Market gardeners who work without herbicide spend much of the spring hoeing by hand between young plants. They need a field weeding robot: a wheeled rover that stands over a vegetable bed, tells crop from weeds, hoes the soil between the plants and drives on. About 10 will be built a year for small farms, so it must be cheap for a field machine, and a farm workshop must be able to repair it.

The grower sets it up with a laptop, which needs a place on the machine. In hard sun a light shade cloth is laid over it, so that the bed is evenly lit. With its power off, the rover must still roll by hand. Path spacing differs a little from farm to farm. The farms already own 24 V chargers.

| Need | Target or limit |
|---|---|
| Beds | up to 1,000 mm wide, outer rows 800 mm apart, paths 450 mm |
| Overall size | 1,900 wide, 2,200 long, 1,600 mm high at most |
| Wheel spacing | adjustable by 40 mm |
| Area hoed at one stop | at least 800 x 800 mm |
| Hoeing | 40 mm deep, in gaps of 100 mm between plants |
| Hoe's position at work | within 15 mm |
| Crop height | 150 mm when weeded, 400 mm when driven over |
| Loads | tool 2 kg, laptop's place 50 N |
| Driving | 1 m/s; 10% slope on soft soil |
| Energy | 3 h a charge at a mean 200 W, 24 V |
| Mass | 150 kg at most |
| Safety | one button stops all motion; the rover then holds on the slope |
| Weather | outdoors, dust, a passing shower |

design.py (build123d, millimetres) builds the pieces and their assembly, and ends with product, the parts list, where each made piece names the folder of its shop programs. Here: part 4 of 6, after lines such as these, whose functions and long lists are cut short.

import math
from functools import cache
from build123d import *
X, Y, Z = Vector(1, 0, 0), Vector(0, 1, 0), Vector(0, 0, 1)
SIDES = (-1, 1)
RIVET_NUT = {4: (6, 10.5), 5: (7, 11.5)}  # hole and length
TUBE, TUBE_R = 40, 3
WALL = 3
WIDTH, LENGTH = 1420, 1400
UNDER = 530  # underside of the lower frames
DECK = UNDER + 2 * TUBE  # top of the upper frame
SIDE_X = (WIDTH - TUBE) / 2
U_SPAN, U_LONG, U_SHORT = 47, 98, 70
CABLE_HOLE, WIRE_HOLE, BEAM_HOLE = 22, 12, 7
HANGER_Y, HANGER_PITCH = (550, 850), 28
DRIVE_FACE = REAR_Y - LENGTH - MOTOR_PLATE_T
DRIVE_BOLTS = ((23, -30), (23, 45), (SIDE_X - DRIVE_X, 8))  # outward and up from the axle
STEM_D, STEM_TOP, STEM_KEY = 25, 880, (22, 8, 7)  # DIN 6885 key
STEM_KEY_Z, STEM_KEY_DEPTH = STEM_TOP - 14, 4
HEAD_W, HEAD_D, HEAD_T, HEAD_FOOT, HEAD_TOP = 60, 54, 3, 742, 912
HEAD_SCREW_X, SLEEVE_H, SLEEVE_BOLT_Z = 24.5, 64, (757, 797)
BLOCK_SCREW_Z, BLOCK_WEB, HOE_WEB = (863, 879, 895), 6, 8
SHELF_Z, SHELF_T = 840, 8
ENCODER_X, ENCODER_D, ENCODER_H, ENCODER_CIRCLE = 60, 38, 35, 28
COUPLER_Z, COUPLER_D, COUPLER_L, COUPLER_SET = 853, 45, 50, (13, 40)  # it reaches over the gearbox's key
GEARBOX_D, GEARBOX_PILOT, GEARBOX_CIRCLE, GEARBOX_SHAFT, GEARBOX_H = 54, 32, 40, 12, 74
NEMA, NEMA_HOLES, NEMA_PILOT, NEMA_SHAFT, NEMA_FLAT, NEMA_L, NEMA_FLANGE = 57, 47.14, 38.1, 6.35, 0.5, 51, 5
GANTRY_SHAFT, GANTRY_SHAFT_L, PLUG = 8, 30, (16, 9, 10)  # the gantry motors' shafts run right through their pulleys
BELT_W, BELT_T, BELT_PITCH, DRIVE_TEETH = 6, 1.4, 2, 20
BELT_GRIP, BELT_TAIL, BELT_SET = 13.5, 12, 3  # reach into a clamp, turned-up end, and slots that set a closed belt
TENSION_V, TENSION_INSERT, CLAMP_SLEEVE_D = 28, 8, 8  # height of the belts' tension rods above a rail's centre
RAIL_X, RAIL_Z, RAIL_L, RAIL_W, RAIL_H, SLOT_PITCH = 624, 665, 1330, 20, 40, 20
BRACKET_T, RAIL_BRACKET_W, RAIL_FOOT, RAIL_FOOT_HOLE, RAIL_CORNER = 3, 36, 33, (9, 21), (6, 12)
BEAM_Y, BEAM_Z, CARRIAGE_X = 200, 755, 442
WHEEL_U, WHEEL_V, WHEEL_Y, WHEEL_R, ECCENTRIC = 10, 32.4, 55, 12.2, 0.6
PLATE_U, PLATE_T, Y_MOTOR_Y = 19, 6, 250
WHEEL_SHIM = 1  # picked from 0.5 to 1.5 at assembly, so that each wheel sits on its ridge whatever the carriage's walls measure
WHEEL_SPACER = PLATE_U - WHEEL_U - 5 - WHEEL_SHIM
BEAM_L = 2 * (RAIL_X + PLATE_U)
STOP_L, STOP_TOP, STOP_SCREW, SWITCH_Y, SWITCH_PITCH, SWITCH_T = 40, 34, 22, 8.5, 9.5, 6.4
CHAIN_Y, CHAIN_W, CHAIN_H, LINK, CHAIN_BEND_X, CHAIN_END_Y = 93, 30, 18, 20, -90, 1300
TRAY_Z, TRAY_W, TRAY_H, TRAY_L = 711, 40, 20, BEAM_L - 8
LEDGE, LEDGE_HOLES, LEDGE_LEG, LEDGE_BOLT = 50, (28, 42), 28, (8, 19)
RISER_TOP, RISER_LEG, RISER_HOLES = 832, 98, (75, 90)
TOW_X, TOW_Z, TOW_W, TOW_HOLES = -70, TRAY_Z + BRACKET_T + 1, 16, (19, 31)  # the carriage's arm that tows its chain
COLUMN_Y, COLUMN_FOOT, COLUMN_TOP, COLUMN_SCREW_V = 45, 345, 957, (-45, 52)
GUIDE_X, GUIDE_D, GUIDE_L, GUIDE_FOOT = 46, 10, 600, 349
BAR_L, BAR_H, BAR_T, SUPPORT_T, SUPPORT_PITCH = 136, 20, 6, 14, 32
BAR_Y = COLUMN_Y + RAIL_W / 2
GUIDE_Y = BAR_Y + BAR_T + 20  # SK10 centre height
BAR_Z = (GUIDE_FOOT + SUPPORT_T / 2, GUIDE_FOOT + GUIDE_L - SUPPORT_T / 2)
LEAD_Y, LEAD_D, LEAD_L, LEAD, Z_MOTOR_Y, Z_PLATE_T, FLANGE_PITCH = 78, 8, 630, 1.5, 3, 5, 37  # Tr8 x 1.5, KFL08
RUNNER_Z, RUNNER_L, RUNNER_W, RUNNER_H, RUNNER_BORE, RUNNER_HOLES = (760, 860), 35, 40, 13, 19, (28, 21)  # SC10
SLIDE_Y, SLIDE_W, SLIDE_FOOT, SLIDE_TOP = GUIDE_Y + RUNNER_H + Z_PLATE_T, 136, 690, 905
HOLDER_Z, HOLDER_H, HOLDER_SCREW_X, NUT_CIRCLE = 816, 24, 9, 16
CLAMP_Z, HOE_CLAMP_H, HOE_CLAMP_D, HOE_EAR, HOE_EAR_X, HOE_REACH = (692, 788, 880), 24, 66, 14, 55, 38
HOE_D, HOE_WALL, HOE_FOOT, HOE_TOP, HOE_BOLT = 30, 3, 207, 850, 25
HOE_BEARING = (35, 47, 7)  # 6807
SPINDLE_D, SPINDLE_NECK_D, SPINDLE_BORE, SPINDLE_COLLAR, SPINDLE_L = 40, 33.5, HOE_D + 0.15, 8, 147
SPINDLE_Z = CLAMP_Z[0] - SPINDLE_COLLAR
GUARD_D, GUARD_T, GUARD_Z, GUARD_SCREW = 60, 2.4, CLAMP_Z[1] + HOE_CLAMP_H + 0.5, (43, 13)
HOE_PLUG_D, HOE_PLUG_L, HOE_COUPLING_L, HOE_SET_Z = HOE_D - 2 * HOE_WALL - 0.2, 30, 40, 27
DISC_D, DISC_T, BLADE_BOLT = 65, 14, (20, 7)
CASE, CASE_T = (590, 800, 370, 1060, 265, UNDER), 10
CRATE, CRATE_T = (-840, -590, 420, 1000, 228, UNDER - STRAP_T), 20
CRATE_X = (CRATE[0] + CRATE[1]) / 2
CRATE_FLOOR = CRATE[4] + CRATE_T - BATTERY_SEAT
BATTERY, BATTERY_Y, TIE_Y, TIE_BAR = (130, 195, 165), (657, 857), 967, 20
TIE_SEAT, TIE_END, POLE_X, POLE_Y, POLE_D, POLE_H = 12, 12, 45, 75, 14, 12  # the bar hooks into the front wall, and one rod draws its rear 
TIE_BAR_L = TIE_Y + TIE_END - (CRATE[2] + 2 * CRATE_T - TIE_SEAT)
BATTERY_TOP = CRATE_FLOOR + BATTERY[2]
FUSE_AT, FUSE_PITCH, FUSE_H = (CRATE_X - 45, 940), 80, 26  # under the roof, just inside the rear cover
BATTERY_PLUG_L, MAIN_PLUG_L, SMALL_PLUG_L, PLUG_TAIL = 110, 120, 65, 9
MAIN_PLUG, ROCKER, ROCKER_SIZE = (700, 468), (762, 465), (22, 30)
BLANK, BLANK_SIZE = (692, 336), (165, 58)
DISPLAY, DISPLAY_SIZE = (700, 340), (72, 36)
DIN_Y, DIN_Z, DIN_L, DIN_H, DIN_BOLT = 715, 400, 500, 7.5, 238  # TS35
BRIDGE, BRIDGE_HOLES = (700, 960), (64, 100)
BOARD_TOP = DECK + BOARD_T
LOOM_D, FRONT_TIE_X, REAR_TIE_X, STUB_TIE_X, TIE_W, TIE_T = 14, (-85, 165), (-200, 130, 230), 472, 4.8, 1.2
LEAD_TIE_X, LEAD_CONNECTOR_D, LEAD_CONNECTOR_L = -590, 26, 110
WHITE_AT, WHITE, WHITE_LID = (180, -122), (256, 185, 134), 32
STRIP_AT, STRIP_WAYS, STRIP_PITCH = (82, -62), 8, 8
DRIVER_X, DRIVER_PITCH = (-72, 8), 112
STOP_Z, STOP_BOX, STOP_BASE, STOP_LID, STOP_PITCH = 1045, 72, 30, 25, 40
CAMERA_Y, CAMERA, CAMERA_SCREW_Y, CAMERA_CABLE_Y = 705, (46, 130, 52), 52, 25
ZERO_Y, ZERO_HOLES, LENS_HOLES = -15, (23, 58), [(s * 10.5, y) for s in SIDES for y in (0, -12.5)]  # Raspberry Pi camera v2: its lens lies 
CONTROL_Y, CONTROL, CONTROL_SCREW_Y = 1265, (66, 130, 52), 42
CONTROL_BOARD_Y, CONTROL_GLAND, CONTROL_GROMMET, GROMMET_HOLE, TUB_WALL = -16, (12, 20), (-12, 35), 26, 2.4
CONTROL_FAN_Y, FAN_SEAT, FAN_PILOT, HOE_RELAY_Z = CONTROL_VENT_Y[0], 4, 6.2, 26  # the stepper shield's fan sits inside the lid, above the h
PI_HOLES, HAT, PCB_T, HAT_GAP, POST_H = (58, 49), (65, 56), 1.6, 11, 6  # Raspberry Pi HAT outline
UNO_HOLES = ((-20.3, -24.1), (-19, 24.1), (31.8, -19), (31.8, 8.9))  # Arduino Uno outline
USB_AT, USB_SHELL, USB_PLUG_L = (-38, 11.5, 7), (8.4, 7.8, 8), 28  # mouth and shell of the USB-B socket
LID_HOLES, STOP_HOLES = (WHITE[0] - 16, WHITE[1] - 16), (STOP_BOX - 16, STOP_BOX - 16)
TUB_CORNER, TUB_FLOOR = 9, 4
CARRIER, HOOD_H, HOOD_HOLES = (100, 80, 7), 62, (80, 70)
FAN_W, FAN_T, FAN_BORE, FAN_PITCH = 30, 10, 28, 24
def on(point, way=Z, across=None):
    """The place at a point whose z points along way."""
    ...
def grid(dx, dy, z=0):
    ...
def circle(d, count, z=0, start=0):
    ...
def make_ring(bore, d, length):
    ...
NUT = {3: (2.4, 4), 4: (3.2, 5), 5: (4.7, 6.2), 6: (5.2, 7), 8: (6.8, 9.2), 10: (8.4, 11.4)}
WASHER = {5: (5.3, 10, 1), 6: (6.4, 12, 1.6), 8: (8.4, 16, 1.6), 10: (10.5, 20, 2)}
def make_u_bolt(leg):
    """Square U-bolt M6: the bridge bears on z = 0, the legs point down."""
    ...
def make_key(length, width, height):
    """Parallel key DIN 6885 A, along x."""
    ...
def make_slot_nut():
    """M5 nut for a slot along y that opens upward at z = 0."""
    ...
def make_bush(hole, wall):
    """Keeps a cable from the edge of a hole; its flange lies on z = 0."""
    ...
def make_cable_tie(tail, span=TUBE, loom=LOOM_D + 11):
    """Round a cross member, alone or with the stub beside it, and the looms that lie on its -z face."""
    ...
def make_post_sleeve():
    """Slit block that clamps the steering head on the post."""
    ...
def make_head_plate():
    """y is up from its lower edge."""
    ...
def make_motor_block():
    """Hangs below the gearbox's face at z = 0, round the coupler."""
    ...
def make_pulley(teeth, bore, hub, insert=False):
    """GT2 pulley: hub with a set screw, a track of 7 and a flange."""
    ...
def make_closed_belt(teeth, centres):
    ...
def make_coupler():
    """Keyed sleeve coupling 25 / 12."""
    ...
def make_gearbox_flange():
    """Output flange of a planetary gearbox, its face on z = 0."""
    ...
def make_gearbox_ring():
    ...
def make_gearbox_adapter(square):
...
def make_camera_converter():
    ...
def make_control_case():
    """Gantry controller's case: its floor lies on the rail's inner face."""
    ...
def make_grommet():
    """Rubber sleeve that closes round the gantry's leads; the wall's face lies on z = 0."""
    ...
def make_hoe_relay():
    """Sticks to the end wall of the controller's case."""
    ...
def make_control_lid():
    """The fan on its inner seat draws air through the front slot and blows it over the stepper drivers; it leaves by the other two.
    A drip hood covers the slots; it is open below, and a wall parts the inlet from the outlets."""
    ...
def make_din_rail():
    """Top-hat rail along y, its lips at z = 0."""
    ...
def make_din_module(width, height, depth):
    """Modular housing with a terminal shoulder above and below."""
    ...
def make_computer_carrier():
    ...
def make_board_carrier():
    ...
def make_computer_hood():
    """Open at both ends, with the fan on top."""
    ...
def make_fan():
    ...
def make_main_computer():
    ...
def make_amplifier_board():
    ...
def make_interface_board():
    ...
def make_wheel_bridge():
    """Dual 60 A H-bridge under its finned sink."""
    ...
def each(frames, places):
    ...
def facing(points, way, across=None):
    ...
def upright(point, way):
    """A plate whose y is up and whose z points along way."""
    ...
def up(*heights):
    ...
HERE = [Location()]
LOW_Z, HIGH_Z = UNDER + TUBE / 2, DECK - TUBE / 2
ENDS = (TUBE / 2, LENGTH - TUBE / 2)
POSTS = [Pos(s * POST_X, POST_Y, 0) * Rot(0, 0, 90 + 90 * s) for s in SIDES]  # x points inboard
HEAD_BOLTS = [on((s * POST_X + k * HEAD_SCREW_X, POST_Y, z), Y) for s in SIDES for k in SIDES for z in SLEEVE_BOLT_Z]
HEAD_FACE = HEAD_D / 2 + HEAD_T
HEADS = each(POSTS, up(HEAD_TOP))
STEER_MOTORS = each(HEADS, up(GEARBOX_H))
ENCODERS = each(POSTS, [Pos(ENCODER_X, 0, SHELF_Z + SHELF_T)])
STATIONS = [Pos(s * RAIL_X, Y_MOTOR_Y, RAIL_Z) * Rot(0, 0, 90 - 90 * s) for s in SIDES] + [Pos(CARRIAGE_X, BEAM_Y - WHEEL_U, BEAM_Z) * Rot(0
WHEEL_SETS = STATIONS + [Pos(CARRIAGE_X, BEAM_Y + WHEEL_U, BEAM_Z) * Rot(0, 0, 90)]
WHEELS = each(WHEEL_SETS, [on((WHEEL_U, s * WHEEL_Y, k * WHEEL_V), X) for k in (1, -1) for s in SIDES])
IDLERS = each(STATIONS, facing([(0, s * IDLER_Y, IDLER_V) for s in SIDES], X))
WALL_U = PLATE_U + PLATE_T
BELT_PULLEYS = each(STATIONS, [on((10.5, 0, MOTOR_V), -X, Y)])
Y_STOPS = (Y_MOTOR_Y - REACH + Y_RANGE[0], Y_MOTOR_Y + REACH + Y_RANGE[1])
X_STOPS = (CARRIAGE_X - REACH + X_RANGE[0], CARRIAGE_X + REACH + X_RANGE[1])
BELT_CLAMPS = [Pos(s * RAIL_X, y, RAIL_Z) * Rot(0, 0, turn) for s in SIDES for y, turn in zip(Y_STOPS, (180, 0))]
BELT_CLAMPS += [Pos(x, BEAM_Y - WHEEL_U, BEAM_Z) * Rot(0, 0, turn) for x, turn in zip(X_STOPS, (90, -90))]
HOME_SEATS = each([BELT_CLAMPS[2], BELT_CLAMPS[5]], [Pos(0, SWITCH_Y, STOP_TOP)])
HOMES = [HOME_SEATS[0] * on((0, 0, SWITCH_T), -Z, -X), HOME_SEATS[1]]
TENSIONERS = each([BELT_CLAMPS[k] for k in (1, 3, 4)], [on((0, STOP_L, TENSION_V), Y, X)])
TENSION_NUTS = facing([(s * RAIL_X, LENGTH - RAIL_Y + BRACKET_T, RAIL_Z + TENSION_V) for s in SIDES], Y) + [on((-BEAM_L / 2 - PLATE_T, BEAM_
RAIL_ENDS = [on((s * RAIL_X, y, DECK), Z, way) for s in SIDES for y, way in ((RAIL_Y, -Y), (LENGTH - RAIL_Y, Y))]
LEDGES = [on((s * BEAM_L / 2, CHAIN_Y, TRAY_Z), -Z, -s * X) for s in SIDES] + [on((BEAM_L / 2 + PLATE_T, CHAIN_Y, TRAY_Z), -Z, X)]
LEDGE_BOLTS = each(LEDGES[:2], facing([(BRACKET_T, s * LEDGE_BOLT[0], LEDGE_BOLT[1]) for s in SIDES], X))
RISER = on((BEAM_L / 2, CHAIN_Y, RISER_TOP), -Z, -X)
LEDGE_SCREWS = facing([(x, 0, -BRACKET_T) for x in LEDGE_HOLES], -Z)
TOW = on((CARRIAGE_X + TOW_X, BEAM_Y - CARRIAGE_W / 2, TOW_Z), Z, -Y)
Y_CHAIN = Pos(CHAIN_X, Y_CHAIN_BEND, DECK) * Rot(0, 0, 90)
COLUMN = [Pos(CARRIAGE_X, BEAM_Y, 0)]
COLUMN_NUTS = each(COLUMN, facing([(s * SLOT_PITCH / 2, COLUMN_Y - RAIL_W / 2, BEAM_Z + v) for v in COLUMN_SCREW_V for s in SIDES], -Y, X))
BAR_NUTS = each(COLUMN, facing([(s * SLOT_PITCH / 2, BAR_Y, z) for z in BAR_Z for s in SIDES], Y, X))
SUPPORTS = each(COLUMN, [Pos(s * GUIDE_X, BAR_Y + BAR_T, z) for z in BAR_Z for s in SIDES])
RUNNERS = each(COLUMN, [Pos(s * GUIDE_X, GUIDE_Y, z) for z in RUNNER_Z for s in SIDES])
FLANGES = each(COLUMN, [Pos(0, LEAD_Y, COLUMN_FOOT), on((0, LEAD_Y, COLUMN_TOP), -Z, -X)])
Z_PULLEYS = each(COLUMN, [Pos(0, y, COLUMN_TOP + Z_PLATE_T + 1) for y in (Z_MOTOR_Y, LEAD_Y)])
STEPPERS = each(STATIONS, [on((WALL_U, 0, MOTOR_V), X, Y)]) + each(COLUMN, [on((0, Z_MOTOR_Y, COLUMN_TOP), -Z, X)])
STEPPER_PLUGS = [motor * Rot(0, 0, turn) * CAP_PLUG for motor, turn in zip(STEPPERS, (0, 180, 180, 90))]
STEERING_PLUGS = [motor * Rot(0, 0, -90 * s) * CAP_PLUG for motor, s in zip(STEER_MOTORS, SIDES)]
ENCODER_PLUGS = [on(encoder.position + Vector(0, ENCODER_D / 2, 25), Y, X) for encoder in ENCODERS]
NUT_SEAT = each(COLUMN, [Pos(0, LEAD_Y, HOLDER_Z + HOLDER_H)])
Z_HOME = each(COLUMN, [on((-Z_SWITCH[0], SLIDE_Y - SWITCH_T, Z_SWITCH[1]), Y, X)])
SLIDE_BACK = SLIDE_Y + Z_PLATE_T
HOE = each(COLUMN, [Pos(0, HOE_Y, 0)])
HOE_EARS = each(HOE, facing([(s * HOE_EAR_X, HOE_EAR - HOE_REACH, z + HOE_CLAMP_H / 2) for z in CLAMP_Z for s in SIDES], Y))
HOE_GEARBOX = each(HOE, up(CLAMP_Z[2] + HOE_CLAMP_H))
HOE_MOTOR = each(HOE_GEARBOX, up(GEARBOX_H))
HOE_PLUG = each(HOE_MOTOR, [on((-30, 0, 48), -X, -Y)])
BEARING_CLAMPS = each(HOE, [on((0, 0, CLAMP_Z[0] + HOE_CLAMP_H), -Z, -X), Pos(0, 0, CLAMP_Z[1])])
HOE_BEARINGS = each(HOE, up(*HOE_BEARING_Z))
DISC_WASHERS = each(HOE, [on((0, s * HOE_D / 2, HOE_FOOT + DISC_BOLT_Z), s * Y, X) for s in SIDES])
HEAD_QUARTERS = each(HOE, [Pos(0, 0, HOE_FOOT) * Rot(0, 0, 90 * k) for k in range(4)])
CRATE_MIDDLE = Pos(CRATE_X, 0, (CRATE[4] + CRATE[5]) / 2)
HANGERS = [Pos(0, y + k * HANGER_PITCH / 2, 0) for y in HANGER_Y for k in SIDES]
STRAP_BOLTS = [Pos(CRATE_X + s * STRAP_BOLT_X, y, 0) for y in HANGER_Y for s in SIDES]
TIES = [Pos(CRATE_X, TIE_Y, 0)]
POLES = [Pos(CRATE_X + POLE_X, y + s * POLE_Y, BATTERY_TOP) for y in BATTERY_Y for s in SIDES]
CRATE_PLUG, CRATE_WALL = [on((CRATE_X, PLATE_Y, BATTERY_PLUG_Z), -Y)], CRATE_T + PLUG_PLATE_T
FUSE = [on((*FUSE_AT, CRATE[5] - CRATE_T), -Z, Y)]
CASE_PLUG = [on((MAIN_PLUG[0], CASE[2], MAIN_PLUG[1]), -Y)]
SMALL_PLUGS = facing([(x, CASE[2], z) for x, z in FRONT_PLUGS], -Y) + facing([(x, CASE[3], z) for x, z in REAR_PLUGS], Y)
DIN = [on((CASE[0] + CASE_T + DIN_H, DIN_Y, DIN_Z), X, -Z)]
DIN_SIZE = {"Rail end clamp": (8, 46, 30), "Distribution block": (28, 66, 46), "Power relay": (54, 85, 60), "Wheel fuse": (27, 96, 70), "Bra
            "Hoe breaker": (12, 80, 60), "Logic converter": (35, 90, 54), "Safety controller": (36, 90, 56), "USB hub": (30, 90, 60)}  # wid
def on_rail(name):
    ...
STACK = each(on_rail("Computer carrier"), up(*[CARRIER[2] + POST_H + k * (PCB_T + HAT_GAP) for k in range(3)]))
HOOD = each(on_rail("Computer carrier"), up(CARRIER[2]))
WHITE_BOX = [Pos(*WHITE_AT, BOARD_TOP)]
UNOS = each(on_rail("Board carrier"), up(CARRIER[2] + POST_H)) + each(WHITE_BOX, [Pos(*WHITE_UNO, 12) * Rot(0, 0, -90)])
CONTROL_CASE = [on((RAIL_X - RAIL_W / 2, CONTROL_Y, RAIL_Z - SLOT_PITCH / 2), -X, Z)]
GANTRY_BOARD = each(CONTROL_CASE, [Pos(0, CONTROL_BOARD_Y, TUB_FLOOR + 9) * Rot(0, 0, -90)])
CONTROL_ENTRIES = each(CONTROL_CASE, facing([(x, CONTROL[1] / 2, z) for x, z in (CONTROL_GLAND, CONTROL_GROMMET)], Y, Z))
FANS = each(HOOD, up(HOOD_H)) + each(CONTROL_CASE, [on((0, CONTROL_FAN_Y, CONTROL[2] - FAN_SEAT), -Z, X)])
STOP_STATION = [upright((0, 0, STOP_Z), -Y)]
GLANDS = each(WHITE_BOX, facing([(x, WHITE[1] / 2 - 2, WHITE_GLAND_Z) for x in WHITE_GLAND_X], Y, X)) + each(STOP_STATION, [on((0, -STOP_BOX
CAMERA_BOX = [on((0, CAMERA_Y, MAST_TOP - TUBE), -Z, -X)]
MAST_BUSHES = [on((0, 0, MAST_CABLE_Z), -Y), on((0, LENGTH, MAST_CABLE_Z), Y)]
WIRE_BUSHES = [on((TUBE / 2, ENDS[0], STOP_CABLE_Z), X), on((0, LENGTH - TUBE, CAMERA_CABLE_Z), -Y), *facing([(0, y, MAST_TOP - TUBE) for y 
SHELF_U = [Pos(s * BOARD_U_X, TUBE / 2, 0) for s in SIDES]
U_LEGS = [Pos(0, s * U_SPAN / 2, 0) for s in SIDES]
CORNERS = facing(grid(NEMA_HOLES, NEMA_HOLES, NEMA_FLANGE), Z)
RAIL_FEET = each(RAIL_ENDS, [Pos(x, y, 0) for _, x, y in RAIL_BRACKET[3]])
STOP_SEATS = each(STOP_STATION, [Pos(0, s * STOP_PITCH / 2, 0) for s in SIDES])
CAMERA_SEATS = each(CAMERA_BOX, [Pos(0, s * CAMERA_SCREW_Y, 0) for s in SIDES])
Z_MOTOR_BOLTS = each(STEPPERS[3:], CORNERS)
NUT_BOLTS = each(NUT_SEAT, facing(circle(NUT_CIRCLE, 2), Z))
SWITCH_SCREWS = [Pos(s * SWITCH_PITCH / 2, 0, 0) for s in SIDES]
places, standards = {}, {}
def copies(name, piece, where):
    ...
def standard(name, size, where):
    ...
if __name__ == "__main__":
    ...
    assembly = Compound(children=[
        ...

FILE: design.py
        *copies("Steering encoder plug", make_plug(ENCODER_D), ENCODER_PLUGS),  # Steering encoder plug
        *standard("Steering encoder screw", "ISO4762 M3x10", each(ENCODERS, facing(circle(ENCODER_CIRCLE, 3, 3 - SHELF_T), -Z))),  # Steering encoder screw
        *copies("Shaft key", make_key(*STEM_KEY), each(POSTS, [on((STEM_D / 2 - STEM_KEY_DEPTH, 0, STEM_KEY_Z), X, Z)])),  # Shaft key
        *copies("Coupler", make_coupler(), each(POSTS, up(COUPLER_Z))),  # Coupler
        *standard("Coupler set screw", "ISO4026 M6x10", each(POSTS, [on((-d / 2 - 10, 0, COUPLER_Z + z), -X) for d, z in zip((STEM_D, GEARBOX_SHAFT), COUPLER_SET)])),  # Coupler set screw
        *copies("Motor block", make_motor_block(), HEADS),  # Motor block
        *copies("Steering gearbox flange", make_gearbox_flange(), HEADS),  # Steering gearbox flange
        *copies("Steering gearbox bearing", make_ring(GEARBOX_SHAFT + 0.04, 28, 8), each(HEADS, up(1, 10))),  # Steering gearbox bearing
        *copies("Steering gearbox ring", make_gearbox_ring(), HEADS),  # Steering gearbox ring
        *copies("Steering gearbox adapter", make_gearbox_adapter(True), HEADS),  # Steering gearbox adapter
        *copies("Steering planet carrier", make_planet_carrier(), HEADS),  # Steering planet carrier
        *copies("Steering motor flange", make_stepper_flange(), STEER_MOTORS),  # Steering motor flange
        *copies("Steering stator", make_stepper_stator(), STEER_MOTORS),  # Steering stator
        *copies("Steering motor cap", make_stepper_cap(), STEER_MOTORS),  # Steering motor cap
        *copies("Steering motor bearing", make_ring(NEMA_SHAFT + 0.04, 19, 6), each(STEER_MOTORS, up(2, NEMA_L - 8))),  # Steering motor bearing
        *copies("Steering rotor", make_stepper_rotor(NEMA_SHAFT, 25, tail=6), STEER_MOTORS),  # Steering rotor
        *copies("Steering motor plug", make_plug(), STEERING_PLUGS),  # Steering motor plug
        *standard("Steering gearbox screw", "ISO7380 M4x12", each(HEADS, facing(circle(GEARBOX_CIRCLE, 4, -BLOCK_WEB, 45), -Z))),  # Steering gearbox screw
        *copies("Post sleeve", make_post_sleeve(), each(POSTS, up(HEAD_FOOT))),  # Post sleeve
        *copies("Head plate", make_head_plate(), each(POSTS, [upright((0, s * HEAD_D / 2, HEAD_FOOT), s * Y) for s in SIDES])),  # Head plate
        *standard("Head screw", "TAPPING 2.9x13", each(POSTS, [on((k * HEAD_SCREW_X, s * HEAD_FACE, z), s * Y) for s in SIDES for k in SIDES for z in (SHELF_Z + SHELF_T / 2, *BLOCK_SCREW_Z)])),  # Head screw
        *standard("Head bolt", "ISO4017 M5x70", each(HEAD_BOLTS, [on((0, 0, -HEAD_FACE), -Z)])),  # Head bolt
        *standard("Head nut", "ISO10511 M5", each(HEAD_BOLTS, up(HEAD_FACE))),  # Head nut

        *copies("Y rail", make_profile(RAIL_W, RAIL_H, RAIL_L, [WHEEL_U], flanks=[-1]), [upright((s * RAIL_X, (LENGTH + s * RAIL_L) / 2, RAIL_Z), -s * Y) for s in SIDES]),  # Y rail
        *copies("Rail bracket", make_rail_bracket(), RAIL_ENDS),  # Rail bracket
        *standard("Rail screw", "ISO4762 M5x16", each(RAIL_ENDS, facing([(BRACKET_T, 0, z) for _, z, _ in RAIL_BRACKET[4][:2]], X))),  # Rail screw
        *standard("Rail foot washer", "ISO7089 M5", each(RAIL_FEET, up(BRACKET_T))),  # Rail foot washer
        *standard("Rail foot screw", "ISO4762 M5x16", each(RAIL_FEET, up(BRACKET_T + WASHER[5][2]))),  # Rail foot screw
        *copies("Beam", make_profile(RAIL_H, RAIL_H, BEAM_L, [-RAIL_W, RAIL_W], [-WHEEL_U, WHEEL_U]), [upright((-BEAM_L / 2, BEAM_Y, BEAM_Z), X)]),  # Beam
        *copies("End plate", make_end_plate(), [upright((s * (BEAM_L + PLATE_T) / 2, Y_MOTOR_Y, RAIL_Z), X) for s in SIDES]),  # End plate
        *standard("Beam screw", "ISO7380 M5x16", [on((s * (BEAM_L / 2 + PLATE_T), BEAM_Y + y, BEAM_Z + z), s * X) for s in SIDES for y, z, _ in grid(SLOT_PITCH, SLOT_PITCH)]),  # Beam screw
        *copies("Carriage", make_carriage(), [Pos(CARRIAGE_X, BEAM_Y, BEAM_Z)]),  # Carriage
        *copies("V-wheel", make_v_wheel(), WHEELS),  # V-wheel
        *copies("V-wheel inner race", make_inner_race(), WHEELS),  # V-wheel inner race
        *copies("V-wheel shim", make_ring(5.1, 10, WHEEL_SHIM), each(WHEELS, up(5))),  # V-wheel shim
        *copies("V-wheel spacer", make_ring(5.1, 10, WHEEL_SPACER), each(WHEEL_SETS, facing([(PLATE_U, s * WHEEL_Y, WHEEL_V) for s in SIDES], -X))),  # V-wheel spacer
        *copies("Eccentric spacer", make_eccentric(), each(WHEEL_SETS, [on((PLATE_U, s * WHEEL_Y, -WHEEL_V), -X, s * Y) for s in SIDES])),  # Eccentric spacer
        *standard("V-wheel screw", "ISO7380 M5x30", each(WHEELS, up(WALL_U - WHEEL_U))),  # V-wheel screw
        *standard("V-wheel nut", "ISO10511 M5", each(WHEELS, [on((0, 0, -5), -Z)])),  # V-wheel nut
        *copies("Idler", make_idler(), IDLERS),  # Idler
        *copies("Idler inner race", make_inner_race(), IDLERS),  # Idler inner race
        *copies("Idler spacer", make_ring(5.1, 8, PLATE_U - 5), each(IDLERS, up(5))),  # Idler spacer
        *standard("Idler washer", "ISO7089 M5", each(IDLERS, [on((0, 0, -5), -Z)])),  # Idler washer
        *standard("Idler screw", "ISO7380 M5x30", each(IDLERS, [on((0, 0, -6), -Z)])),  # Idler screw
        *copies("Stepper flange", make_stepper_flange(), STEPPERS),  # Stepper flange
        *copies("Stepper stator", make_stepper_stator(), STEPPERS),  # Stepper stator
        *copies("Stepper cap", make_stepper_cap(), STEPPERS),  # Stepper cap
        *copies("Stepper bearing", make_ring(GANTRY_SHAFT + 0.04, 19, 6), each(STEPPERS, up(2, NEMA_L - 8))),  # Stepper bearing
        *copies("Stepper rotor", make_stepper_rotor(GANTRY_SHAFT, GANTRY_SHAFT_L, flat=NEMA_FLAT), STEPPERS),  # Stepper rotor
        *copies("Stepper plug", make_plug(), STEPPER_PLUGS),  # Stepper plug
        *standard("Stepper screw", "ISO4762 M5x10", each(STEPPERS[:3], CORNERS)),  # Stepper screw
        *standard("Z motor screw", "ISO4762 M5x20", Z_MOTOR_BOLTS),  # Z motor screw
        *standard("Z motor washer", "ISO7089 M5", each(Z_MOTOR_BOLTS, [on((0, 0, -NEMA_FLANGE - Z_PLATE_T), -Z)])),  # Z motor washer
        *standard("Z motor nut", "ISO10511 M5", each(Z_MOTOR_BOLTS, [on((0, 0, -NEMA_FLANGE - Z_PLATE_T - WASHER[5][2]), -Z)])),  # Z motor nut
        *copies("Belt pulley", make_pulley(DRIVE_TEETH, GANTRY_SHAFT + 0.02, 16), BELT_PULLEYS),  # Belt pulley
        *standard("Pulley set screw", "ISO4026 M3x4", [place * on((r + 4, 0, 3.5), X) for place, r in zip(BELT_PULLEYS + Z_PULLEYS, [GANTRY_SHAFT / 2 - NEMA_FLAT] * 4 + [LEAD_D / 2])]),  # Pulley set screw
        *copies("Belt bight", make_belt_bight(), STATIONS),  # Belt bight
        *copies("Y belt", make_belt_run(Y_STOPS[1] - Y_STOPS[0] + 2 * BELT_GRIP), [Pos(s * RAIL_X, Y_STOPS[0] - BELT_GRIP, RAIL_Z) for s in SIDES]),  # Y belt
        *copies("X belt", make_belt_run(X_STOPS[1] - X_STOPS[0] + 2 * BELT_GRIP), [Pos(X_STOPS[0] - BELT_GRIP, BEAM_Y - WHEEL_U, BEAM_Z) * Rot(0, 0, -90)]),  # X belt
        *copies("Belt clamp", make_belt_clamp(), BELT_CLAMPS),  # Belt clamp
        *copies("Belt clamp slot nut", make_slot_nut(), each(BELT_CLAMPS, [Pos(0, STOP_SCREW, RAIL_H / 2)])),  # Belt clamp slot nut
        *standard("Belt clamp screw", "ISO7380 M5x20", each(BELT_CLAMPS, [Pos(0, STOP_SCREW, STOP_TOP)])),  # Belt clamp screw
        *copies("Belt clamp sleeve", make_ring(5.1, CLAMP_SLEEVE_D, STOP_TOP - RAIL_H / 2), each(BELT_CLAMPS, [Pos(0, STOP_SCREW, RAIL_H / 2)])),  # Belt clamp sleeve
        *standard("Tension insert", "INSERT M4x8", TENSIONERS),  # Tension insert
        *standard("Y tension rod", "ROD M4x130", each(TENSIONERS[:2], up(130 - TENSION_INSERT))),  # Y tension rod
        *standard("X tension rod", "ROD M4x90", each(TENSIONERS[2:], up(90 - TENSION_INSERT))),  # X tension rod
        *standard("Tension nut", "ISO10511 M4", TENSION_NUTS),  # Tension nut
        *copies("Home switch", make_home_switch(), HOMES + Z_HOME),  # Home switch
        *copies("Home switch lever", make_switch_lever(), HOMES + Z_HOME),  # Home switch lever
        *standard("Home switch screw", "TAPPING 2.2x13", each(each(HOME_SEATS, up(SWITCH_T)), SWITCH_SCREWS)),  # Home switch screw
        *standard("Z switch screw", "ISO4762 M2x10", each(each(Z_HOME, SWITCH_SCREWS), [on((0, 0, 0), -Z)])),  # Z switch screw
        *copies("Chain ledge", make_chain_ledge(), LEDGES),  # Chain ledge
        *standard("Ledge screw", "ISO7380 M4x16", LEDGE_BOLTS[:2]),  # Ledge screw
        *standard("Long ledge screw", "ISO7380 M4x20", LEDGE_BOLTS[2:]),  # Long ledge screw
        *standard("Ledge nut", "ISO10511 M4", [place * on((0, 0, -PLATE_T - BRACKET_T * (1 + k // 2)), -Z) for k, place in enumerate(LEDGE_BOLTS)]),  # Ledge nut
        *copies("Chain riser", make_chain_riser(), [RISER]),  # Chain riser
        *standard("Riser screw", "ISO7380 M4x8", each([RISER], facing([(BRACKET_T, 0, z) for z in RISER_HOLES], X))),  # Riser screw
        *copies("Chain tray", make_chain_tray(), [Pos(0, CHAIN_Y - TRAY_W / 2, TRAY_Z)]),  # Chain tray
        *standard("Tray screw", "ISO7380 M3x6", each(LEDGES[:2], LEDGE_SCREWS)),  # Tray screw
        *copies("Tow arm", make_tow_arm(), [TOW]),  # Tow arm
        *standard("Tow arm screw", "ISO7380 M4x8", each([TOW], facing([(BRACKET_T, 0, z) for z in TOW_HOLES], X))),  # Tow arm screw
        *copies("X drag chain", make_x_chain(), [Pos(CHAIN_BEND_X, CHAIN_Y, TRAY_Z + BRACKET_T)]),  # X drag chain
        *copies("X drag chain end", make_x_chain_end(), each([TOW], up(BRACKET_T))),  # X drag chain end
        *copies("Y drag chain", make_y_chain(False), [Y_CHAIN]),  # Y drag chain
        *copies("Y drag chain bend", make_y_chain(True), [Y_CHAIN]),  # Y drag chain bend
        *standard("Chain screw", "ISO7380 M3x6", each([RISER, LEDGES[2], Pos(0, CHAIN_END_Y - CHAIN_Y, DECK - TRAY_Z) * LEDGES[2]], LEDGE_SCREWS) + [TOW * Pos(x, 0, 2 * BRACKET_T) for x in LEDGE_HOLES]),  # Chain screw
        *copies("Column", make_profile(RAIL_W, RAIL_H, COLUMN_TOP - COLUMN_FOOT, flanks=SIDES), each(COLUMN, [on((0, COLUMN_Y, COLUMN_FOOT), Z, Y)])),  # Column
        *copies("Column slot nut", make_slot_nut(), COLUMN_NUTS),  # Column slot nut
        *standard("Column screw", "ISO7380 M5x12", each(COLUMN_NUTS, up(PLATE_T))),  # Column screw
        *copies("Guide bar", make_guide_bar(), each(COLUMN, [upright((0, BAR_Y, z), Y) for z in BAR_Z])),  # Guide bar
        *copies("Bar slot nut", make_slot_nut(), BAR_NUTS),  # Bar slot nut
        *standard("Bar screw", "ISO7380 M5x12", each(BAR_NUTS, up(BAR_T))),  # Bar screw
        *copies("Shaft support", make_shaft_support(), SUPPORTS),  # Shaft support
        *standard("Support screw", "ISO4762 M5x12", each(SUPPORTS, facing([(s * SUPPORT_PITCH / 2, 6, 0) for s in SIDES], Y))),  # Support screw
        *copies("Guide shaft", make_guide_shaft(), each(COLUMN, [Pos(s * GUIDE_X, GUIDE_Y, GUIDE_FOOT) for s in SIDES])),  # Guide shaft
        *copies("Linear bearing block", make_runner(), RUNNERS),  # Linear bearing block
        *copies("Linear bearing", make_ring(GUIDE_D + 0.06, RUNNER_BORE, 29), each(RUNNERS, up(-14.5))),  # Linear bearing
        *copies("Runner pad", make_runner_pad(), each(COLUMN, [upright((s * GUIDE_X, SLIDE_Y - Z_PLATE_T, sum(RUNNER_Z) / 2), Y) for s in SIDES])),  # Runner pad
        *standard("Runner screw", "ISO4762 M5x20", each(COLUMN, facing([(x, SLIDE_BACK, z) for s in SIDES for x, z in runner_screws(s * GUIDE_X)], Y))),  # Runner screw
        *copies("Slide plate", make_slide_plate(), each(COLUMN, [upright((0, SLIDE_Y, SLIDE_FOOT), Y)])),  # Slide plate
        *copies("Column foot", make_column_foot(), each(COLUMN, up(COLUMN_FOOT - Z_PLATE_T))),  # Column foot
        *copies("Column head", make_column_head(), each(COLUMN, up(COLUMN_TOP))),  # Column head
        *standard("Column end screw", "ISO7380 M5x16", each(COLUMN, [on((s * SLOT_PITCH / 2, COLUMN_Y, z), way) for z, way in ((COLUMN_FOOT - Z_PLATE_T, -Z), (COLUMN_TOP + Z_PLATE_T, Z)) for s in SIDES])),  # Column end screw
        *copies("Flange bearing", make_flange_bearing(), FLANGES),  # Flange bearing
        *copies("Flange bearing insert", make_flange_insert(), FLANGES),  # Flange bearing insert
        *standard("Flange screw", "ISO4762 M4x8", each(FLANGES, [Pos(s * FLANGE_PITCH / 2, 0, 4) for s in SIDES])),  # Flange screw
        *standard("Flange set screw", "ISO4026 M3x3", each(FLANGES, [on((0, LEAD_D / 2 + 3, 13.6), Y)])),  # Flange set screw
        *copies("Lead screw", make_lead_screw(), each(COLUMN, [Pos(0, LEAD_Y, GUIDE_FOOT)])),  # Lead screw
        *copies("Lead nut", make_lead_nut(), NUT_SEAT),  # Lead nut
        *standard("Lead nut screw", "ISO4762 M3x35", each(NUT_BOLTS, up(3.5))),  # Lead nut screw
        *standard("Holder nut", "ISO10511 M3", each(NUT_BOLTS, [on((0, 0, -HOLDER_H), -Z, Y)])),  # Holder nut
        *copies("Nut holder", make_nut_holder(), each(NUT_SEAT, up(-HOLDER_H))),  # Nut holder
        *standard("Holder screw", "TAPPING 3.9x16", each(COLUMN, facing([(s * HOLDER_SCREW_X, SLIDE_BACK, HOLDER_Z + HOLDER_H / 2) for s in SIDES], Y))),  # Holder screw
        *copies("Z motor pulley", make_pulley(DRIVE_TEETH, GANTRY_SHAFT + 0.02, 16), Z_PULLEYS[:1]),  # Z motor pulley
        *copies("Z screw pulley", make_pulley(DRIVE_TEETH, LEAD_D + 0.02, 16), Z_PULLEYS[1:]),  # Z screw pulley
        *copies("Z belt", make_closed_belt(DRIVE_TEETH, LEAD_Y - Z_MOTOR_Y), [Z_PULLEYS[0] * Rot(0, 0, 90)]),  # Z belt
        *copies("Bearing clamp", make_bearing_clamp(), BEARING_CLAMPS),  # Bearing clamp
        *copies("Motor clamp", make_motor_clamp(), each(HOE, up(CLAMP_Z[2]))),  # Motor clamp
        *standard("Clamp washer", "ISO7089 M5", HOE_EARS),  # Clamp washer
        *standard("Clamp screw", "ISO4762 M5x20", each(HOE_EARS, up(WASHER[5][2]))),  # Clamp screw
        *copies("Hoe bearing outer ring", make_ring(41.06, *HOE_BEARING[1:]), HOE_BEARINGS),  # Hoe bearing outer ring
        *copies("Hoe bearing inner ring", make_ring(HOE_BEARING[0], 41, HOE_BEARING[2]), HOE_BEARINGS),  # Hoe bearing inner ring
        *copies("Hoe V-ring", make_v_ring(), each(HOE, up(CLAMP_Z[0] + HOE_CLAMP_H))),  # Hoe V-ring
        *copies("Hoe circlip", make_circlip(), each(HOE_BEARINGS[1:], up(HOE_BEARING[2] + 0.05))),  # Hoe circlip
        *copies("Hoe gearbox flange", make_gearbox_flange(), HOE_GEARBOX),  # Hoe gearbox flange
        *copies("Hoe gearbox bearing", make_ring(GEARBOX_SHAFT + 0.04, 28, 8), each(HOE_GEARBOX, up(1, 10))),  # Hoe gearbox bearing
        *copies("Hoe gearbox ring", make_gearbox_ring(), HOE_GEARBOX),  # Hoe gearbox ring
        *copies("Hoe gearbox adapter", make_gearbox_adapter(False), HOE_GEARBOX),  # Hoe gearbox adapter
        *copies("Hoe planet carrier", make_planet_carrier(), HOE_GEARBOX),  # Hoe planet carrier
        *copies("Hoe stator", make_hoe_stator(), HOE_MOTOR),  # Hoe stator
        *copies("Hoe motor cap", make_hoe_motor_cap(), HOE_MOTOR),  # Hoe motor cap
        *copies("Hoe motor plug", make_plug(60), HOE_PLUG),  # Hoe motor plug
        *copies("Hoe armature", make_hoe_armature(), HOE_MOTOR),  # Hoe armature
        *standard("Hoe gearbox screw", "ISO4762 M4x16", each(HOE_GEARBOX, facing(circle(GEARBOX_CIRCLE, 4, -HOE_WEB, 45), -Z))),  # Hoe gearbox screw
        *copies("Hoe coupling", make_hoe_coupling(), each(HOE, up(HOE_TOP))),  # Hoe coupling
        *standard("Coupling set screw", "ISO4026 M4x8", each(HOE, [on((-GEARBOX_SHAFT / 2 - 8, 0, HOE_TOP + HOE_SET_Z), -X)])),  # Coupling set screw
        *copies("Hoe tube", make_hoe_tube(), each(HOE, up(HOE_FOOT))),  # Hoe tube
        *copies("Hoe spindle", make_hoe_spindle(), each(HOE, up(SPINDLE_Z))),  # Hoe spindle
        *standard("Spindle set screw", "ISO4026 M4x5", each(each(each(HOE, up(SPINDLE_Z)), SPINDLE_SETS), up(HOE_D / 2 + 5))),  # Spindle set screw
        *standard("Hoe bolt", "ISO4762 M4x40", each(HOE, [on((0, SPINDLE_NECK_D / 2, HOE_TOP - HOE_BOLT), Y)])),  # Hoe bolt
        *standard("Hoe nut", "ISO10511 M4", each(HOE, [on((0, -SPINDLE_NECK_D / 2, HOE_TOP - HOE_BOLT), -Y)])),  # Hoe nut
        *copies("Coupling guard", make_coupling_guard(), each(HOE, up(GUARD_Z))),  # Coupling guard
        *standard("Guard screw", "ISO7380 M4x8", each(HOE, facing([(s * GUARD_SCREW[0], 4 - HOE_REACH, GUARD_Z + GUARD_SCREW[1]) for s in SIDES], Y))),  # Guard screw
        *copies("Hoe head", make_hoe_head(), each(HOE, up(HOE_FOOT))),  # Hoe head
        *copies("Hoe blade", make_hoe_blade(), each(HEAD_QUARTERS, [BLADE_SEAT])),  # Hoe blade
        *standard("Blade screw", "ISO4762 M4x20", each(HEAD_QUARTERS, [Pos(bolt) for bolt in BLADE_BOLTS])),  # Blade screw
        *standard("Blade nut", "ISO10511 M4", each(HEAD_QUARTERS, facing([(x, y, NUT[4][1] - DISC_T) for x, y, _ in BLADE_BOLTS], -Z, X))),  # Blade nut
        *standard("Hoe head washer", "ISO7089 M10", DISC_WASHERS),  # Hoe head washer
        *standard("Hoe head bolt", "ISO4017 M10x50", each(DISC_WASHERS[1:], up(WASHER[10][2]))),  # Hoe head bolt
        *standard("Hoe head nut", "ISO10511 M10", each(DISC_WASHERS[:1], up(WASHER[10][2]))),  # Hoe head nut
        *copies("Battery box strap", make_crate_strap(), [Pos(CRATE_X, y, CRATE[5]) for y in HANGER_Y]),  # Battery box strap
        *standard("Strap screw", "ISO10642 M5x16", each(HANGERS, [on((-SIDE_X, 0, CRATE[5]), -Z)])),  # Strap screw
        *standard("Strap bolt", "ISO4017 M6x35", each(STRAP_BOLTS, up(UNDER))),  # Strap bolt
        *standard("Strap washer", "ISO7089 M6", each(STRAP_BOLTS, [on((0, 0, CRATE[5] - CRATE_T), -Z)])),  # Strap washer
        *standard("Strap nut", "ISO10511 M6", each(STRAP_BOLTS, [on((0, 0, CRATE[5] - CRATE_T - WASHER[6][2]), -Z)])),  # Strap nut
        *copies("Battery box top", make_crate_top(), HERE),  # Battery box top
        *copies("Battery box floor", make_crate_floor(), HERE),  # Battery box floor
        *copies("Battery box front", make_crate_front(), HERE),  # Battery box front
        *copies("Battery box side", make_crate_side(), [Location(), CRATE_MIDDLE * Rot(0, 180, 0) * CRATE_MIDDLE.inverse()]),  # Battery box side
        *standard("Battery box screw", "WOOD 4x45", crate_screws()),  # Battery box screw
        *copies("Battery box cover", make_crate_cover(), HERE),  # Battery box cover
        *standard("Cover screw", "WOOD 3x30", COVER_SCREWS),  # Cover screw
        *copies("Connector plate", make_connector_plate(), HERE),  # Connector plate
        *standard("Connector plate screw", "WOOD 3x20", PLATE_SCREWS),  # Connector plate screw
        *copies("Battery", make_battery(), [Pos(CRATE_X, y, CRATE_FLOOR) for y in BATTERY_Y]),  # Battery
        *copies("Black pole boot", make_pole_boot(), POLES[::2]),  # Black pole boot
        *copies("Red pole boot", make_pole_boot(), POLES[1::2]),  # Red pole boot
        *copies("Tie bar", make_tie_bar(), [Pos(CRATE_X, TIE_Y + TIE_END - TIE_BAR_L / 2, BATTERY_TOP + TIE_BAR / 2) * Rot(0, 0, 90)]),  # Tie bar
        *standard("Tie washer", "ISO7089 M6", each(TIES, [on((0, 0, CRATE[4]), -Z)])),  # Tie washer
        *standard("Tie rod", "ROD M6x230", each(TIES, up(CRATE[4] + 218))),  # Tie rod
        *standard("Tie nut", "ISO10511 M6", each(TIES, [on((0, 0, CRATE[4] - WASHER[6][2]), -Z)])),  # Tie nut
        *standard("Tie wing nut", "DIN315 M6", each(TIES, up(BATTERY_TOP + TIE_BAR))),  # Tie wing nut
        *copies("Main fuse", make_main_fuse(), FUSE),  # Main fuse
        *standard("Fuse screw", "TAPPING 3.9x16", each(FUSE, [Pos(s * FUSE_PITCH / 2, 0, 4) for s in SIDES])),  # Fuse screw
        *copies("Battery connector", make_connector(40, 100, BATTERY_PLUG_L, CRATE_WALL), CRATE_PLUG),  # Battery connector
        *copies("Supply connector", make_connector(40, 62, MAIN_PLUG_L, CASE_T), CASE_PLUG),  # Supply connector
        *copies("Power connector nut", make_lock_nut(40), [CRATE_PLUG[0] * on((0, 0, -CRATE_WALL), -Z), CASE_PLUG[0] * on((0, 0, -CASE_T), -Z)]),  # Power connector nut
        *copies("Round connector", make_connector(20, 34, SMALL_PLUG_L, CASE_T), SMALL_PLUGS),  # Round connector
        *copies("Connector nut", make_lock_nut(20), each(SMALL_PLUGS, [on((0, 0, -CASE_T), -Z)])),  # Connector nut
        *copies("Rocker switch", make_rocker_switch(), [upright((ROCKER[0], CASE[2], ROCKER[1]), -Y)]),  # Rocker switch
        *copies("Electronics box top", make_case_top(), HERE),  # Electronics box top
        *copies("Electronics box floor", make_case_floor(), HERE),  # Electronics box floor
        *copies("Electronics box back", make_case_back(), HERE),  # Electronics box back
        *copies("Electronics box front", make_case_front(), HERE),  # Electronics box front
        *copies("Electronics box blank", make_case_blank(), [upright((BLANK[0], CASE[2], BLANK[1]), -Y)]),  # Electronics box blank
        *copies("Electronics box rear", make_case_rear(), HERE),  # Electronics box rear
        *copies("Electronics box lid", make_case_lid(), HERE),  # Electronics box lid
        *copies("Lid gasket", make_lid_gasket(), HERE),  # Lid gasket
        *standard("Box end screw", "WOOD 3x30", case_screws()["end"]),  # Box end screw
        *standard("Box back screw", "WOOD 3x30", case_screws()["back"]),  # Box back screw
        *standard("Box lid screw", "WOOD 3x30", case_screws()["lid"]),  # Box lid screw
        *copies("Hanger washer", make_ring(5.3, 15, 1.2), each(HANGERS, [on((SIDE_X, 0, UNDER - CASE_T), -Z)])),  # Hanger washer
        *standard("Hanger screw", "ISO4762 M5x25", each(HANGERS, [on((SIDE_X, 0, UNDER - CASE_T - 1.2), -Z)])),  # Hanger screw
        *copies("DIN rail", make_din_rail(), DIN),  # DIN rail
        *standard("DIN rail screw", "ISO7380 M4x16", each(DIN, facing([(0, s * DIN_BOLT, -DIN_H - CASE_T) for s in SIDES], -Z))),  # DIN rail screw
        *standard("DIN rail nut", "ISO10511 M4", each(DIN, [Pos(0, s * DIN_BOLT, 1 - DIN_H) for s in SIDES])),  # DIN rail nut
        *copies("Rail end clamp", make_din_module(*DIN_SIZE["Rail end clamp"]), on_rail("Rail end clamp")),  # Rail end clamp
        *copies("Distribution block", make_din_module(*DIN_SIZE["Distribution block"]), on_rail("Distribution block")),  # Distribution block
        *copies("Power relay", make_din_module(*DIN_SIZE["Power relay"]), on_rail("Power relay")),  # Power relay
        *copies("Wheel fuse", make_din_module(*DIN_SIZE["Wheel fuse"]), on_rail("Wheel fuse")),  # Wheel fuse
        *copies("Branch fuse", make_din_module(*DIN_SIZE["Branch fuse"]), on_rail("Branch fuse")),  # Branch fuse
        *copies("Hoe breaker", make_din_module(*DIN_SIZE["Hoe breaker"]), on_rail("Hoe breaker")),  # Hoe breaker
        *copies("Logic converter", make_din_module(*DIN_SIZE["Logic converter"]), on_rail("Logic converter")),  # Logic converter
        *copies("Safety controller", make_din_module(*DIN_SIZE["Safety controller"]), on_rail("Safety controller")),  # Safety controller
        *copies("USB hub", make_din_module(*DIN_SIZE["USB hub"]), on_rail("USB hub")),  # USB hub
        *copies("Status display", make_status_display(), [upright((DISPLAY[0], CASE[3], DISPLAY[1]), Y)]),  # Status display
        *copies("Computer carrier", make_computer_carrier(), on_rail("Computer carrier")),  # Computer carrier
        *copies("Board carrier", make_board_carrier(), on_rail("Board carrier")),  # Board carrier
        *standard("Carrier insert", "INSERT M2.5x4", each(STACK[:1], facing(grid(*PI_HOLES), Z))),  # Carrier insert
        *copies("Main computer", make_main_computer(), STACK[:1]),  # Main computer
        *copies("Amplifier board", make_amplifier_board(), STACK[1:2]),  # Amplifier board
        *copies("Interface board", make_interface_board(), STACK[2:]),  # Interface board
        *copies("Board spacer", make_ring(2.7, 5, HAT_GAP), each(STACK[:2], facing(grid(*PI_HOLES, PCB_T), Z))),  # Board spacer
        *standard("Stack screw", "ISO4762 M2.5x30", each(STACK[2:], facing(grid(*PI_HOLES, PCB_T), Z))),  # Stack screw
        *copies("Computer hood", make_computer_hood(), HOOD),  # Computer hood

        *standard("Hood screw", "TAPPING 2.9x9.5", each(HOOD, facing(grid(*HOOD_HOLES, 2.5), Z))),  # Hood screw
        *copies("Fan", make_fan(), FANS),  # Fan
        *standard("Fan screw", "TAPPING 2.9x16", each(FANS, facing(grid(FAN_PITCH, FAN_PITCH, FAN_T), Z))),  # Fan screw
        *copies("Microcontroller board", make_controller_board(), UNOS),  # Microcontroller board
        *copies("Gantry controller board", make_controller_board(True), GANTRY_BOARD),  # Gantry controller board
        *copies("USB plug", make_usb_plug(), each(UNOS + GANTRY_BOARD, [on(USB_AT, -X, Y)])),  # USB plug
        *standard("Board screw", "TAPPING 2.9x9.5", each(UNOS + GANTRY_BOARD, [Pos(x, y, PCB_T) for x, y in UNO_HOLES])),  # Board screw
        *copies("Wheel motor driver", make_wheel_bridge(), [Pos(*BRIDGE, CASE[4] + CASE_T)]),  # Wheel motor driver
        *standard("Wheel driver screw", "TAPPING 2.9x9.5", each([Pos(*BRIDGE, CASE[4] + CASE_T)], facing(grid(*BRIDGE_HOLES, 3), Z))),  # Wheel driver screw
        *copies("Controller case", make_control_case(), CONTROL_CASE),  # Controller case
        *copies("Controller slot nut", make_slot_nut(), each(CONTROL_CASE, [Pos(0, s * CONTROL_SCREW_Y, 0) for s in SIDES])),  # Controller slot nut
        *standard("Controller case screw", "ISO7380 M5x10", each(CONTROL_CASE, [Pos(0, s * CONTROL_SCREW_Y, TUB_FLOOR) for s in SIDES])),  # Controller case screw
        *copies("Hoe relay", make_hoe_relay(), each(CONTROL_CASE, [on((0, TUB_WALL - CONTROL[1] / 2, HOE_RELAY_Z), Y, X)])),  # Hoe relay
        *standard("Controller gland", "GLAND M16", CONTROL_ENTRIES[:1]),  # Controller gland
        *copies("Controller gland nut", make_lock_nut(16), each(CONTROL_ENTRIES[:1], [on((0, 0, -TUB_WALL), -Z, X)])),  # Controller gland nut
        *copies("Controller grommet", make_grommet(), CONTROL_ENTRIES[1:]),  # Controller grommet
        *copies("Controller lid", make_control_lid(), each(CONTROL_CASE, up(CONTROL[2]))),  # Controller lid
        *standard("Controller lid screw", "TAPPING 2.9x13", each(CONTROL_CASE, facing(grid(CONTROL[0] - TUB_CORNER, CONTROL[1] - TUB_CORNER, CONTROL[2] + 3), Z))),  # Controller lid screw
        *copies("Shelf", make_shelf(), HERE),  # Shelf
        *copies("Shelf lip", make_shelf_lip(), HERE),  # Shelf lip
        *copies("Shelf U-bolt", make_u_bolt(U_SHORT), each(SHELF_U, [on((0, 0, DECK - TUBE), -Z, X)])),  # Shelf U-bolt
        *standard("Shelf washer", "ISO7089 M6", each(each(SHELF_U, U_LEGS), up(BOARD_TOP))),  # Shelf washer
        *standard("Shelf nut", "ISO10511 M6", each(each(SHELF_U, U_LEGS), up(BOARD_TOP + WASHER[6][2]))),  # Shelf nut
        *copies("Steering box", make_white_box(), WHITE_BOX),  # Steering box
        *copies("Steering box lid", make_white_lid(), each(WHITE_BOX, up(WHITE[2]))),  # Steering box lid
        *standard("Steering lid screw", "ISO4762 M4x16", each(WHITE_BOX, facing(grid(*LID_HOLES, WHITE[2] + 6), Z))),  # Steering lid screw
        *copies("Steering driver", make_stepper_driver(), each(WHITE_BOX, [Pos(x, 0, 3) for x in DRIVER_X])),  # Steering driver
        *standard("Steering driver screw", "TAPPING 3.9x16", each(WHITE_BOX, [Pos(x, s * DRIVER_PITCH / 2, 6) for x in DRIVER_X for s in SIDES])),  # Steering driver screw
        *copies("Terminal strip", make_terminal_strip(), each(WHITE_BOX, [Pos(*STRIP_AT, 3)])),  # Terminal strip
        *standard("Gland", "GLAND M16", GLANDS),  # Gland
        *copies("Gland nut", make_lock_nut(16), each(GLANDS, [on((0, 0, -3), -Z, X)])),  # Gland nut
        *copies("Mast cable bush", make_bush(CABLE_HOLE, WALL), MAST_BUSHES),  # Mast cable bush
        *copies("Small cable bush", make_bush(WIRE_HOLE, WALL), WIRE_BUSHES),  # Small cable bush
        *copies("Beam cable bush", make_bush(BEAM_HOLE, PLATE_T), [on((s * (BEAM_L / 2 + PLATE_T), BEAM_Y, BEAM_Z), s * X) for s in SIDES]),  # Beam cable bush
        *copies("Front cable tie", make_cable_tie(65), [Pos(x, ENDS[0], HIGH_Z) for x in FRONT_TIE_X]),  # Front cable tie
        *copies("Rear cable tie", make_cable_tie(8), [on((x, ENDS[1], HIGH_Z), -Y, X) for x in REAR_TIE_X]),  # Rear cable tie
        *copies("Stub cable tie", make_cable_tie(8, 2 * TUBE, 44), [on((s * STUB_TIE_X, ENDS[0], DECK - TUBE), -Y, X) for s in SIDES]),  # Stub cable tie
        *copies("Connector tie", make_cable_tie(8, 2 * TUBE, LEAD_CONNECTOR_D + 2), [on((LEAD_TIE_X, ENDS[1], DECK - TUBE), -Y, X)]),  # Connector tie
        *copies("Laptop", make_laptop(), [Pos(-181, -20, BOARD_TOP)]),  # Laptop
        *copies("Game controller", make_game_pad(), each(WHITE_BOX, [Pos(5, 0, WHITE[2] + WHITE_LID + 13)])),  # Game controller
        *copies("Stop box", make_stop_base(), STOP_STATION),  # Stop box
        *standard("Stop box screw", "ISO4762 M4x16", each(STOP_SEATS, up(3))),  # Stop box screw
        *copies("Stop box lid", make_stop_lid(), each(STOP_STATION, up(STOP_BASE))),  # Stop box lid
        *copies("Emergency stop button", make_stop_button(), each(STOP_STATION, up(STOP_BASE + STOP_LID))),  # Emergency stop button
        *standard("Stop lid screw", "ISO4762 M3x30", each(STOP_STATION, facing(grid(*STOP_HOLES, STOP_BASE + STOP_LID - 2), Z))),  # Stop lid screw
        *copies("Camera housing", make_camera_housing(), CAMERA_BOX),  # Camera housing
        *standard("Camera housing screw", "ISO4762 M4x16", each(CAMERA_SEATS, up(TUB_FLOOR))),  # Camera housing screw
        *copies("Camera computer", make_camera_computer(), each(CAMERA_BOX, [Pos(0, ZERO_Y, TUB_FLOOR + POST_H)])),  # Camera computer
        *standard("Camera computer screw", "TAPPING 2.2x6.5", each(CAMERA_BOX, [Pos(x, ZERO_Y + y, TUB_FLOOR + POST_H + PCB_T) for x, y, _ in grid(*ZERO_HOLES)])),  # Camera computer screw
        *copies("Camera converter", make_camera_converter(), each(CAMERA_BOX, [Pos(CAMERA[0] / 2 - 8.4, 32, 30)])),  # Camera converter
        *copies("Camera lid", make_camera_lid(), each(CAMERA_BOX, up(CAMERA[2]))),  # Camera lid
        *standard("Camera lid screw", "TAPPING 2.9x13", each(CAMERA_BOX, facing(grid(CAMERA[0] - TUB_CORNER, CAMERA[1] - TUB_CORNER, CAMERA[2] + 3), Z))),  # Camera lid screw
        *copies("Camera", make_camera_module(), each(CAMERA_BOX, up(CAMERA[2] - POST_H))),  # Camera
        *standard("Camera screw", "TAPPING 2.2x6.5", each(CAMERA_BOX, facing([(x, y, CAMERA[2] - POST_H - PCB_T) for x, y in LENS_HOLES], -Z))),  # Camera screw
    ])

    ALUMINIUM, SHEET, STAINLESS, STEEL = "aluminium 6061-T6", "aluminium 5052-H32", "stainless steel 304", "mild steel S235"
    BRIGHT, BLACK, BLACK_PLASTIC, WHITE_PLASTIC, ZINC = "aluminium", "black paint", "black plastic", "white plastic", "zinc steel"

    def made(material, finish, *names):
        return {name: {"folder": name.lower().replace(" ", "_"), "material": material, "finish": finish} for name in names}

    def bought(what, parts):
        """parts: each piece's material, finish, grams and threads."""
        return {name: {"bought": what, "material": material, "finish": finish, "grams": grams, **({"threads": threads[0]} if threads else {})}
                for name, (material, finish, grams, *threads) in parts.items()}

    def threads(d, points, way, length, male=False, pitch=None):
        pitch = pitch or {3: 0.5, 4: 0.7, 5: 0.8, 6: 1, 8: 1.25}.get(d, 1.5)
        return [{"male": male, "d": d, "pitch": pitch, "from": list(p), "to": list(Vector(p) + way * length)} for p in points]

    def u_threads(leg):
        return threads(6, [(0, s * U_SPAN / 2, -leg) for s in SIDES], Z, 32, True)

    def core_threads(xs, length):
        return [t for z, way in ((0, Z), (length, -Z)) for t in threads(5, [(x, s * SLOT_PITCH / 2, z) for x in xs for s in SIDES], way, 16)]

    def case_threads(side):
        return threads(8, [(side * x, -DRIVE_FACE, z) for x, z in DRIVE_BOLTS], Y, 16)

    def rivet_thread(d):
        return threads(d, [(0, 0, -RIVET_NUT[d][1] / 2)], -Z, RIVET_NUT[d][1] / 2)

    def plug_thread(d, wall):
        return threads(d, [(0, 0, -wall - PLUG_TAIL)], Z, wall + PLUG_TAIL - 1, True)

    ORIGIN = [(0, 0, 0)]
    FACE_THREADS = threads(4, circle(GEARBOX_CIRCLE, 4, 0, 45), Z, 10)
    PULLEY_THREAD = threads(3, [(8, 0, 3.5)], -X, 4)
    DRIVE_UNIT = ("Drive stator", "Drive end bell", "Drive armature", "Armature bearing", "Drive layshaft", "Layshaft bearing", "Drive shaft", "Drive shaft bearing", "Drive shaft seal",
                  "Freewheel lever", "Wheel brake", "Brake disc")
    STEERING_UNIT = ("Steering gearbox flange", "Steering gearbox bearing", "Steering gearbox ring", "Steering gearbox adapter", "Steering planet carrier",
                     "Steering motor flange", "Steering stator", "Steering motor cap", "Steering motor bearing", "Steering rotor", "Steering motor plug")
    STEPPER_CASE = ("Stepper flange", "Stepper stator", "Stepper cap", "Stepper bearing", "Stepper plug")
    HOE_CASE = ("Hoe gearbox flange", "Hoe gearbox bearing", "Hoe gearbox ring", "Hoe gearbox adapter", "Hoe stator", "Hoe motor cap", "Hoe motor plug")

    pieces = {
        **standards,
        **{name: {**standards[name], "finish": WHITE_PLASTIC} for name in ("Encoder gland", "Controller gland", "Gland")},
        **made(ALUMINIUM, BRIGHT, "Front member", "Rear member", "Left side tube", "Right side tube", "Lower side tube", "Front stub", "Rear stub", "Drive leg", "Motor plate",
               "Clamp plate", "Mast foot", "Front mast", "Rear mast", "Ridge", "Ridge plate", "Hoop", "Post plate", "Head plate", "Chain tray", "Guide bar", "Runner pad",
               "Slide plate", "Column foot", "Column head", "Hoe coupling", "Hoe spindle", "Hoe tube", "Tie bar", "Hub"),
        **made(SHEET, BRIGHT, "Rail bracket", "Chain ledge", "Chain riser", "Tow arm", "Hoe blade"),
        **made(ALUMINIUM, BLACK, "End plate", "Carriage"),
        **made(STAINLESS, "stainless steel", "Fork crown", "Fork leg", "Steering shaft", "Front axle", "Axle spacer"),
        **made(STEEL, "#f2701e paint", "Post"),
        **made(STEEL, BLACK, "Battery box strap"),
        **made("PETG", WHITE_PLASTIC, "Post insert", "Post sleeve", "Motor block", "Encoder shelf", "Nut holder", "Controller case", "Controller lid", "Camera housing", "Camera lid"),
        **made("PETG", "#eadfc8 plastic", "Bearing clamp", "Motor clamp"),
        **made("PETG", BLACK_PLASTIC, "Encoder cap", "Belt clamp", "Coupling guard"),
        **made("PA12", WHITE_PLASTIC, "Shaft pulley", "Encoder pulley", "Computer carrier", "Board carrier", "Computer hood"),
        **made("PA12", "#b4ac9c plastic", "Hoe head"),
        **made("plywood", "plywood", "Battery box cover", "Battery box top", "Battery box floor", "Battery box front", "Battery box side", "Electronics box top", "Electronics box floor",
               "Electronics box back", "Electronics box front", "Electronics box rear", "Electronics box lid", "Electronics box blank", "Connector plate", "Shelf"),
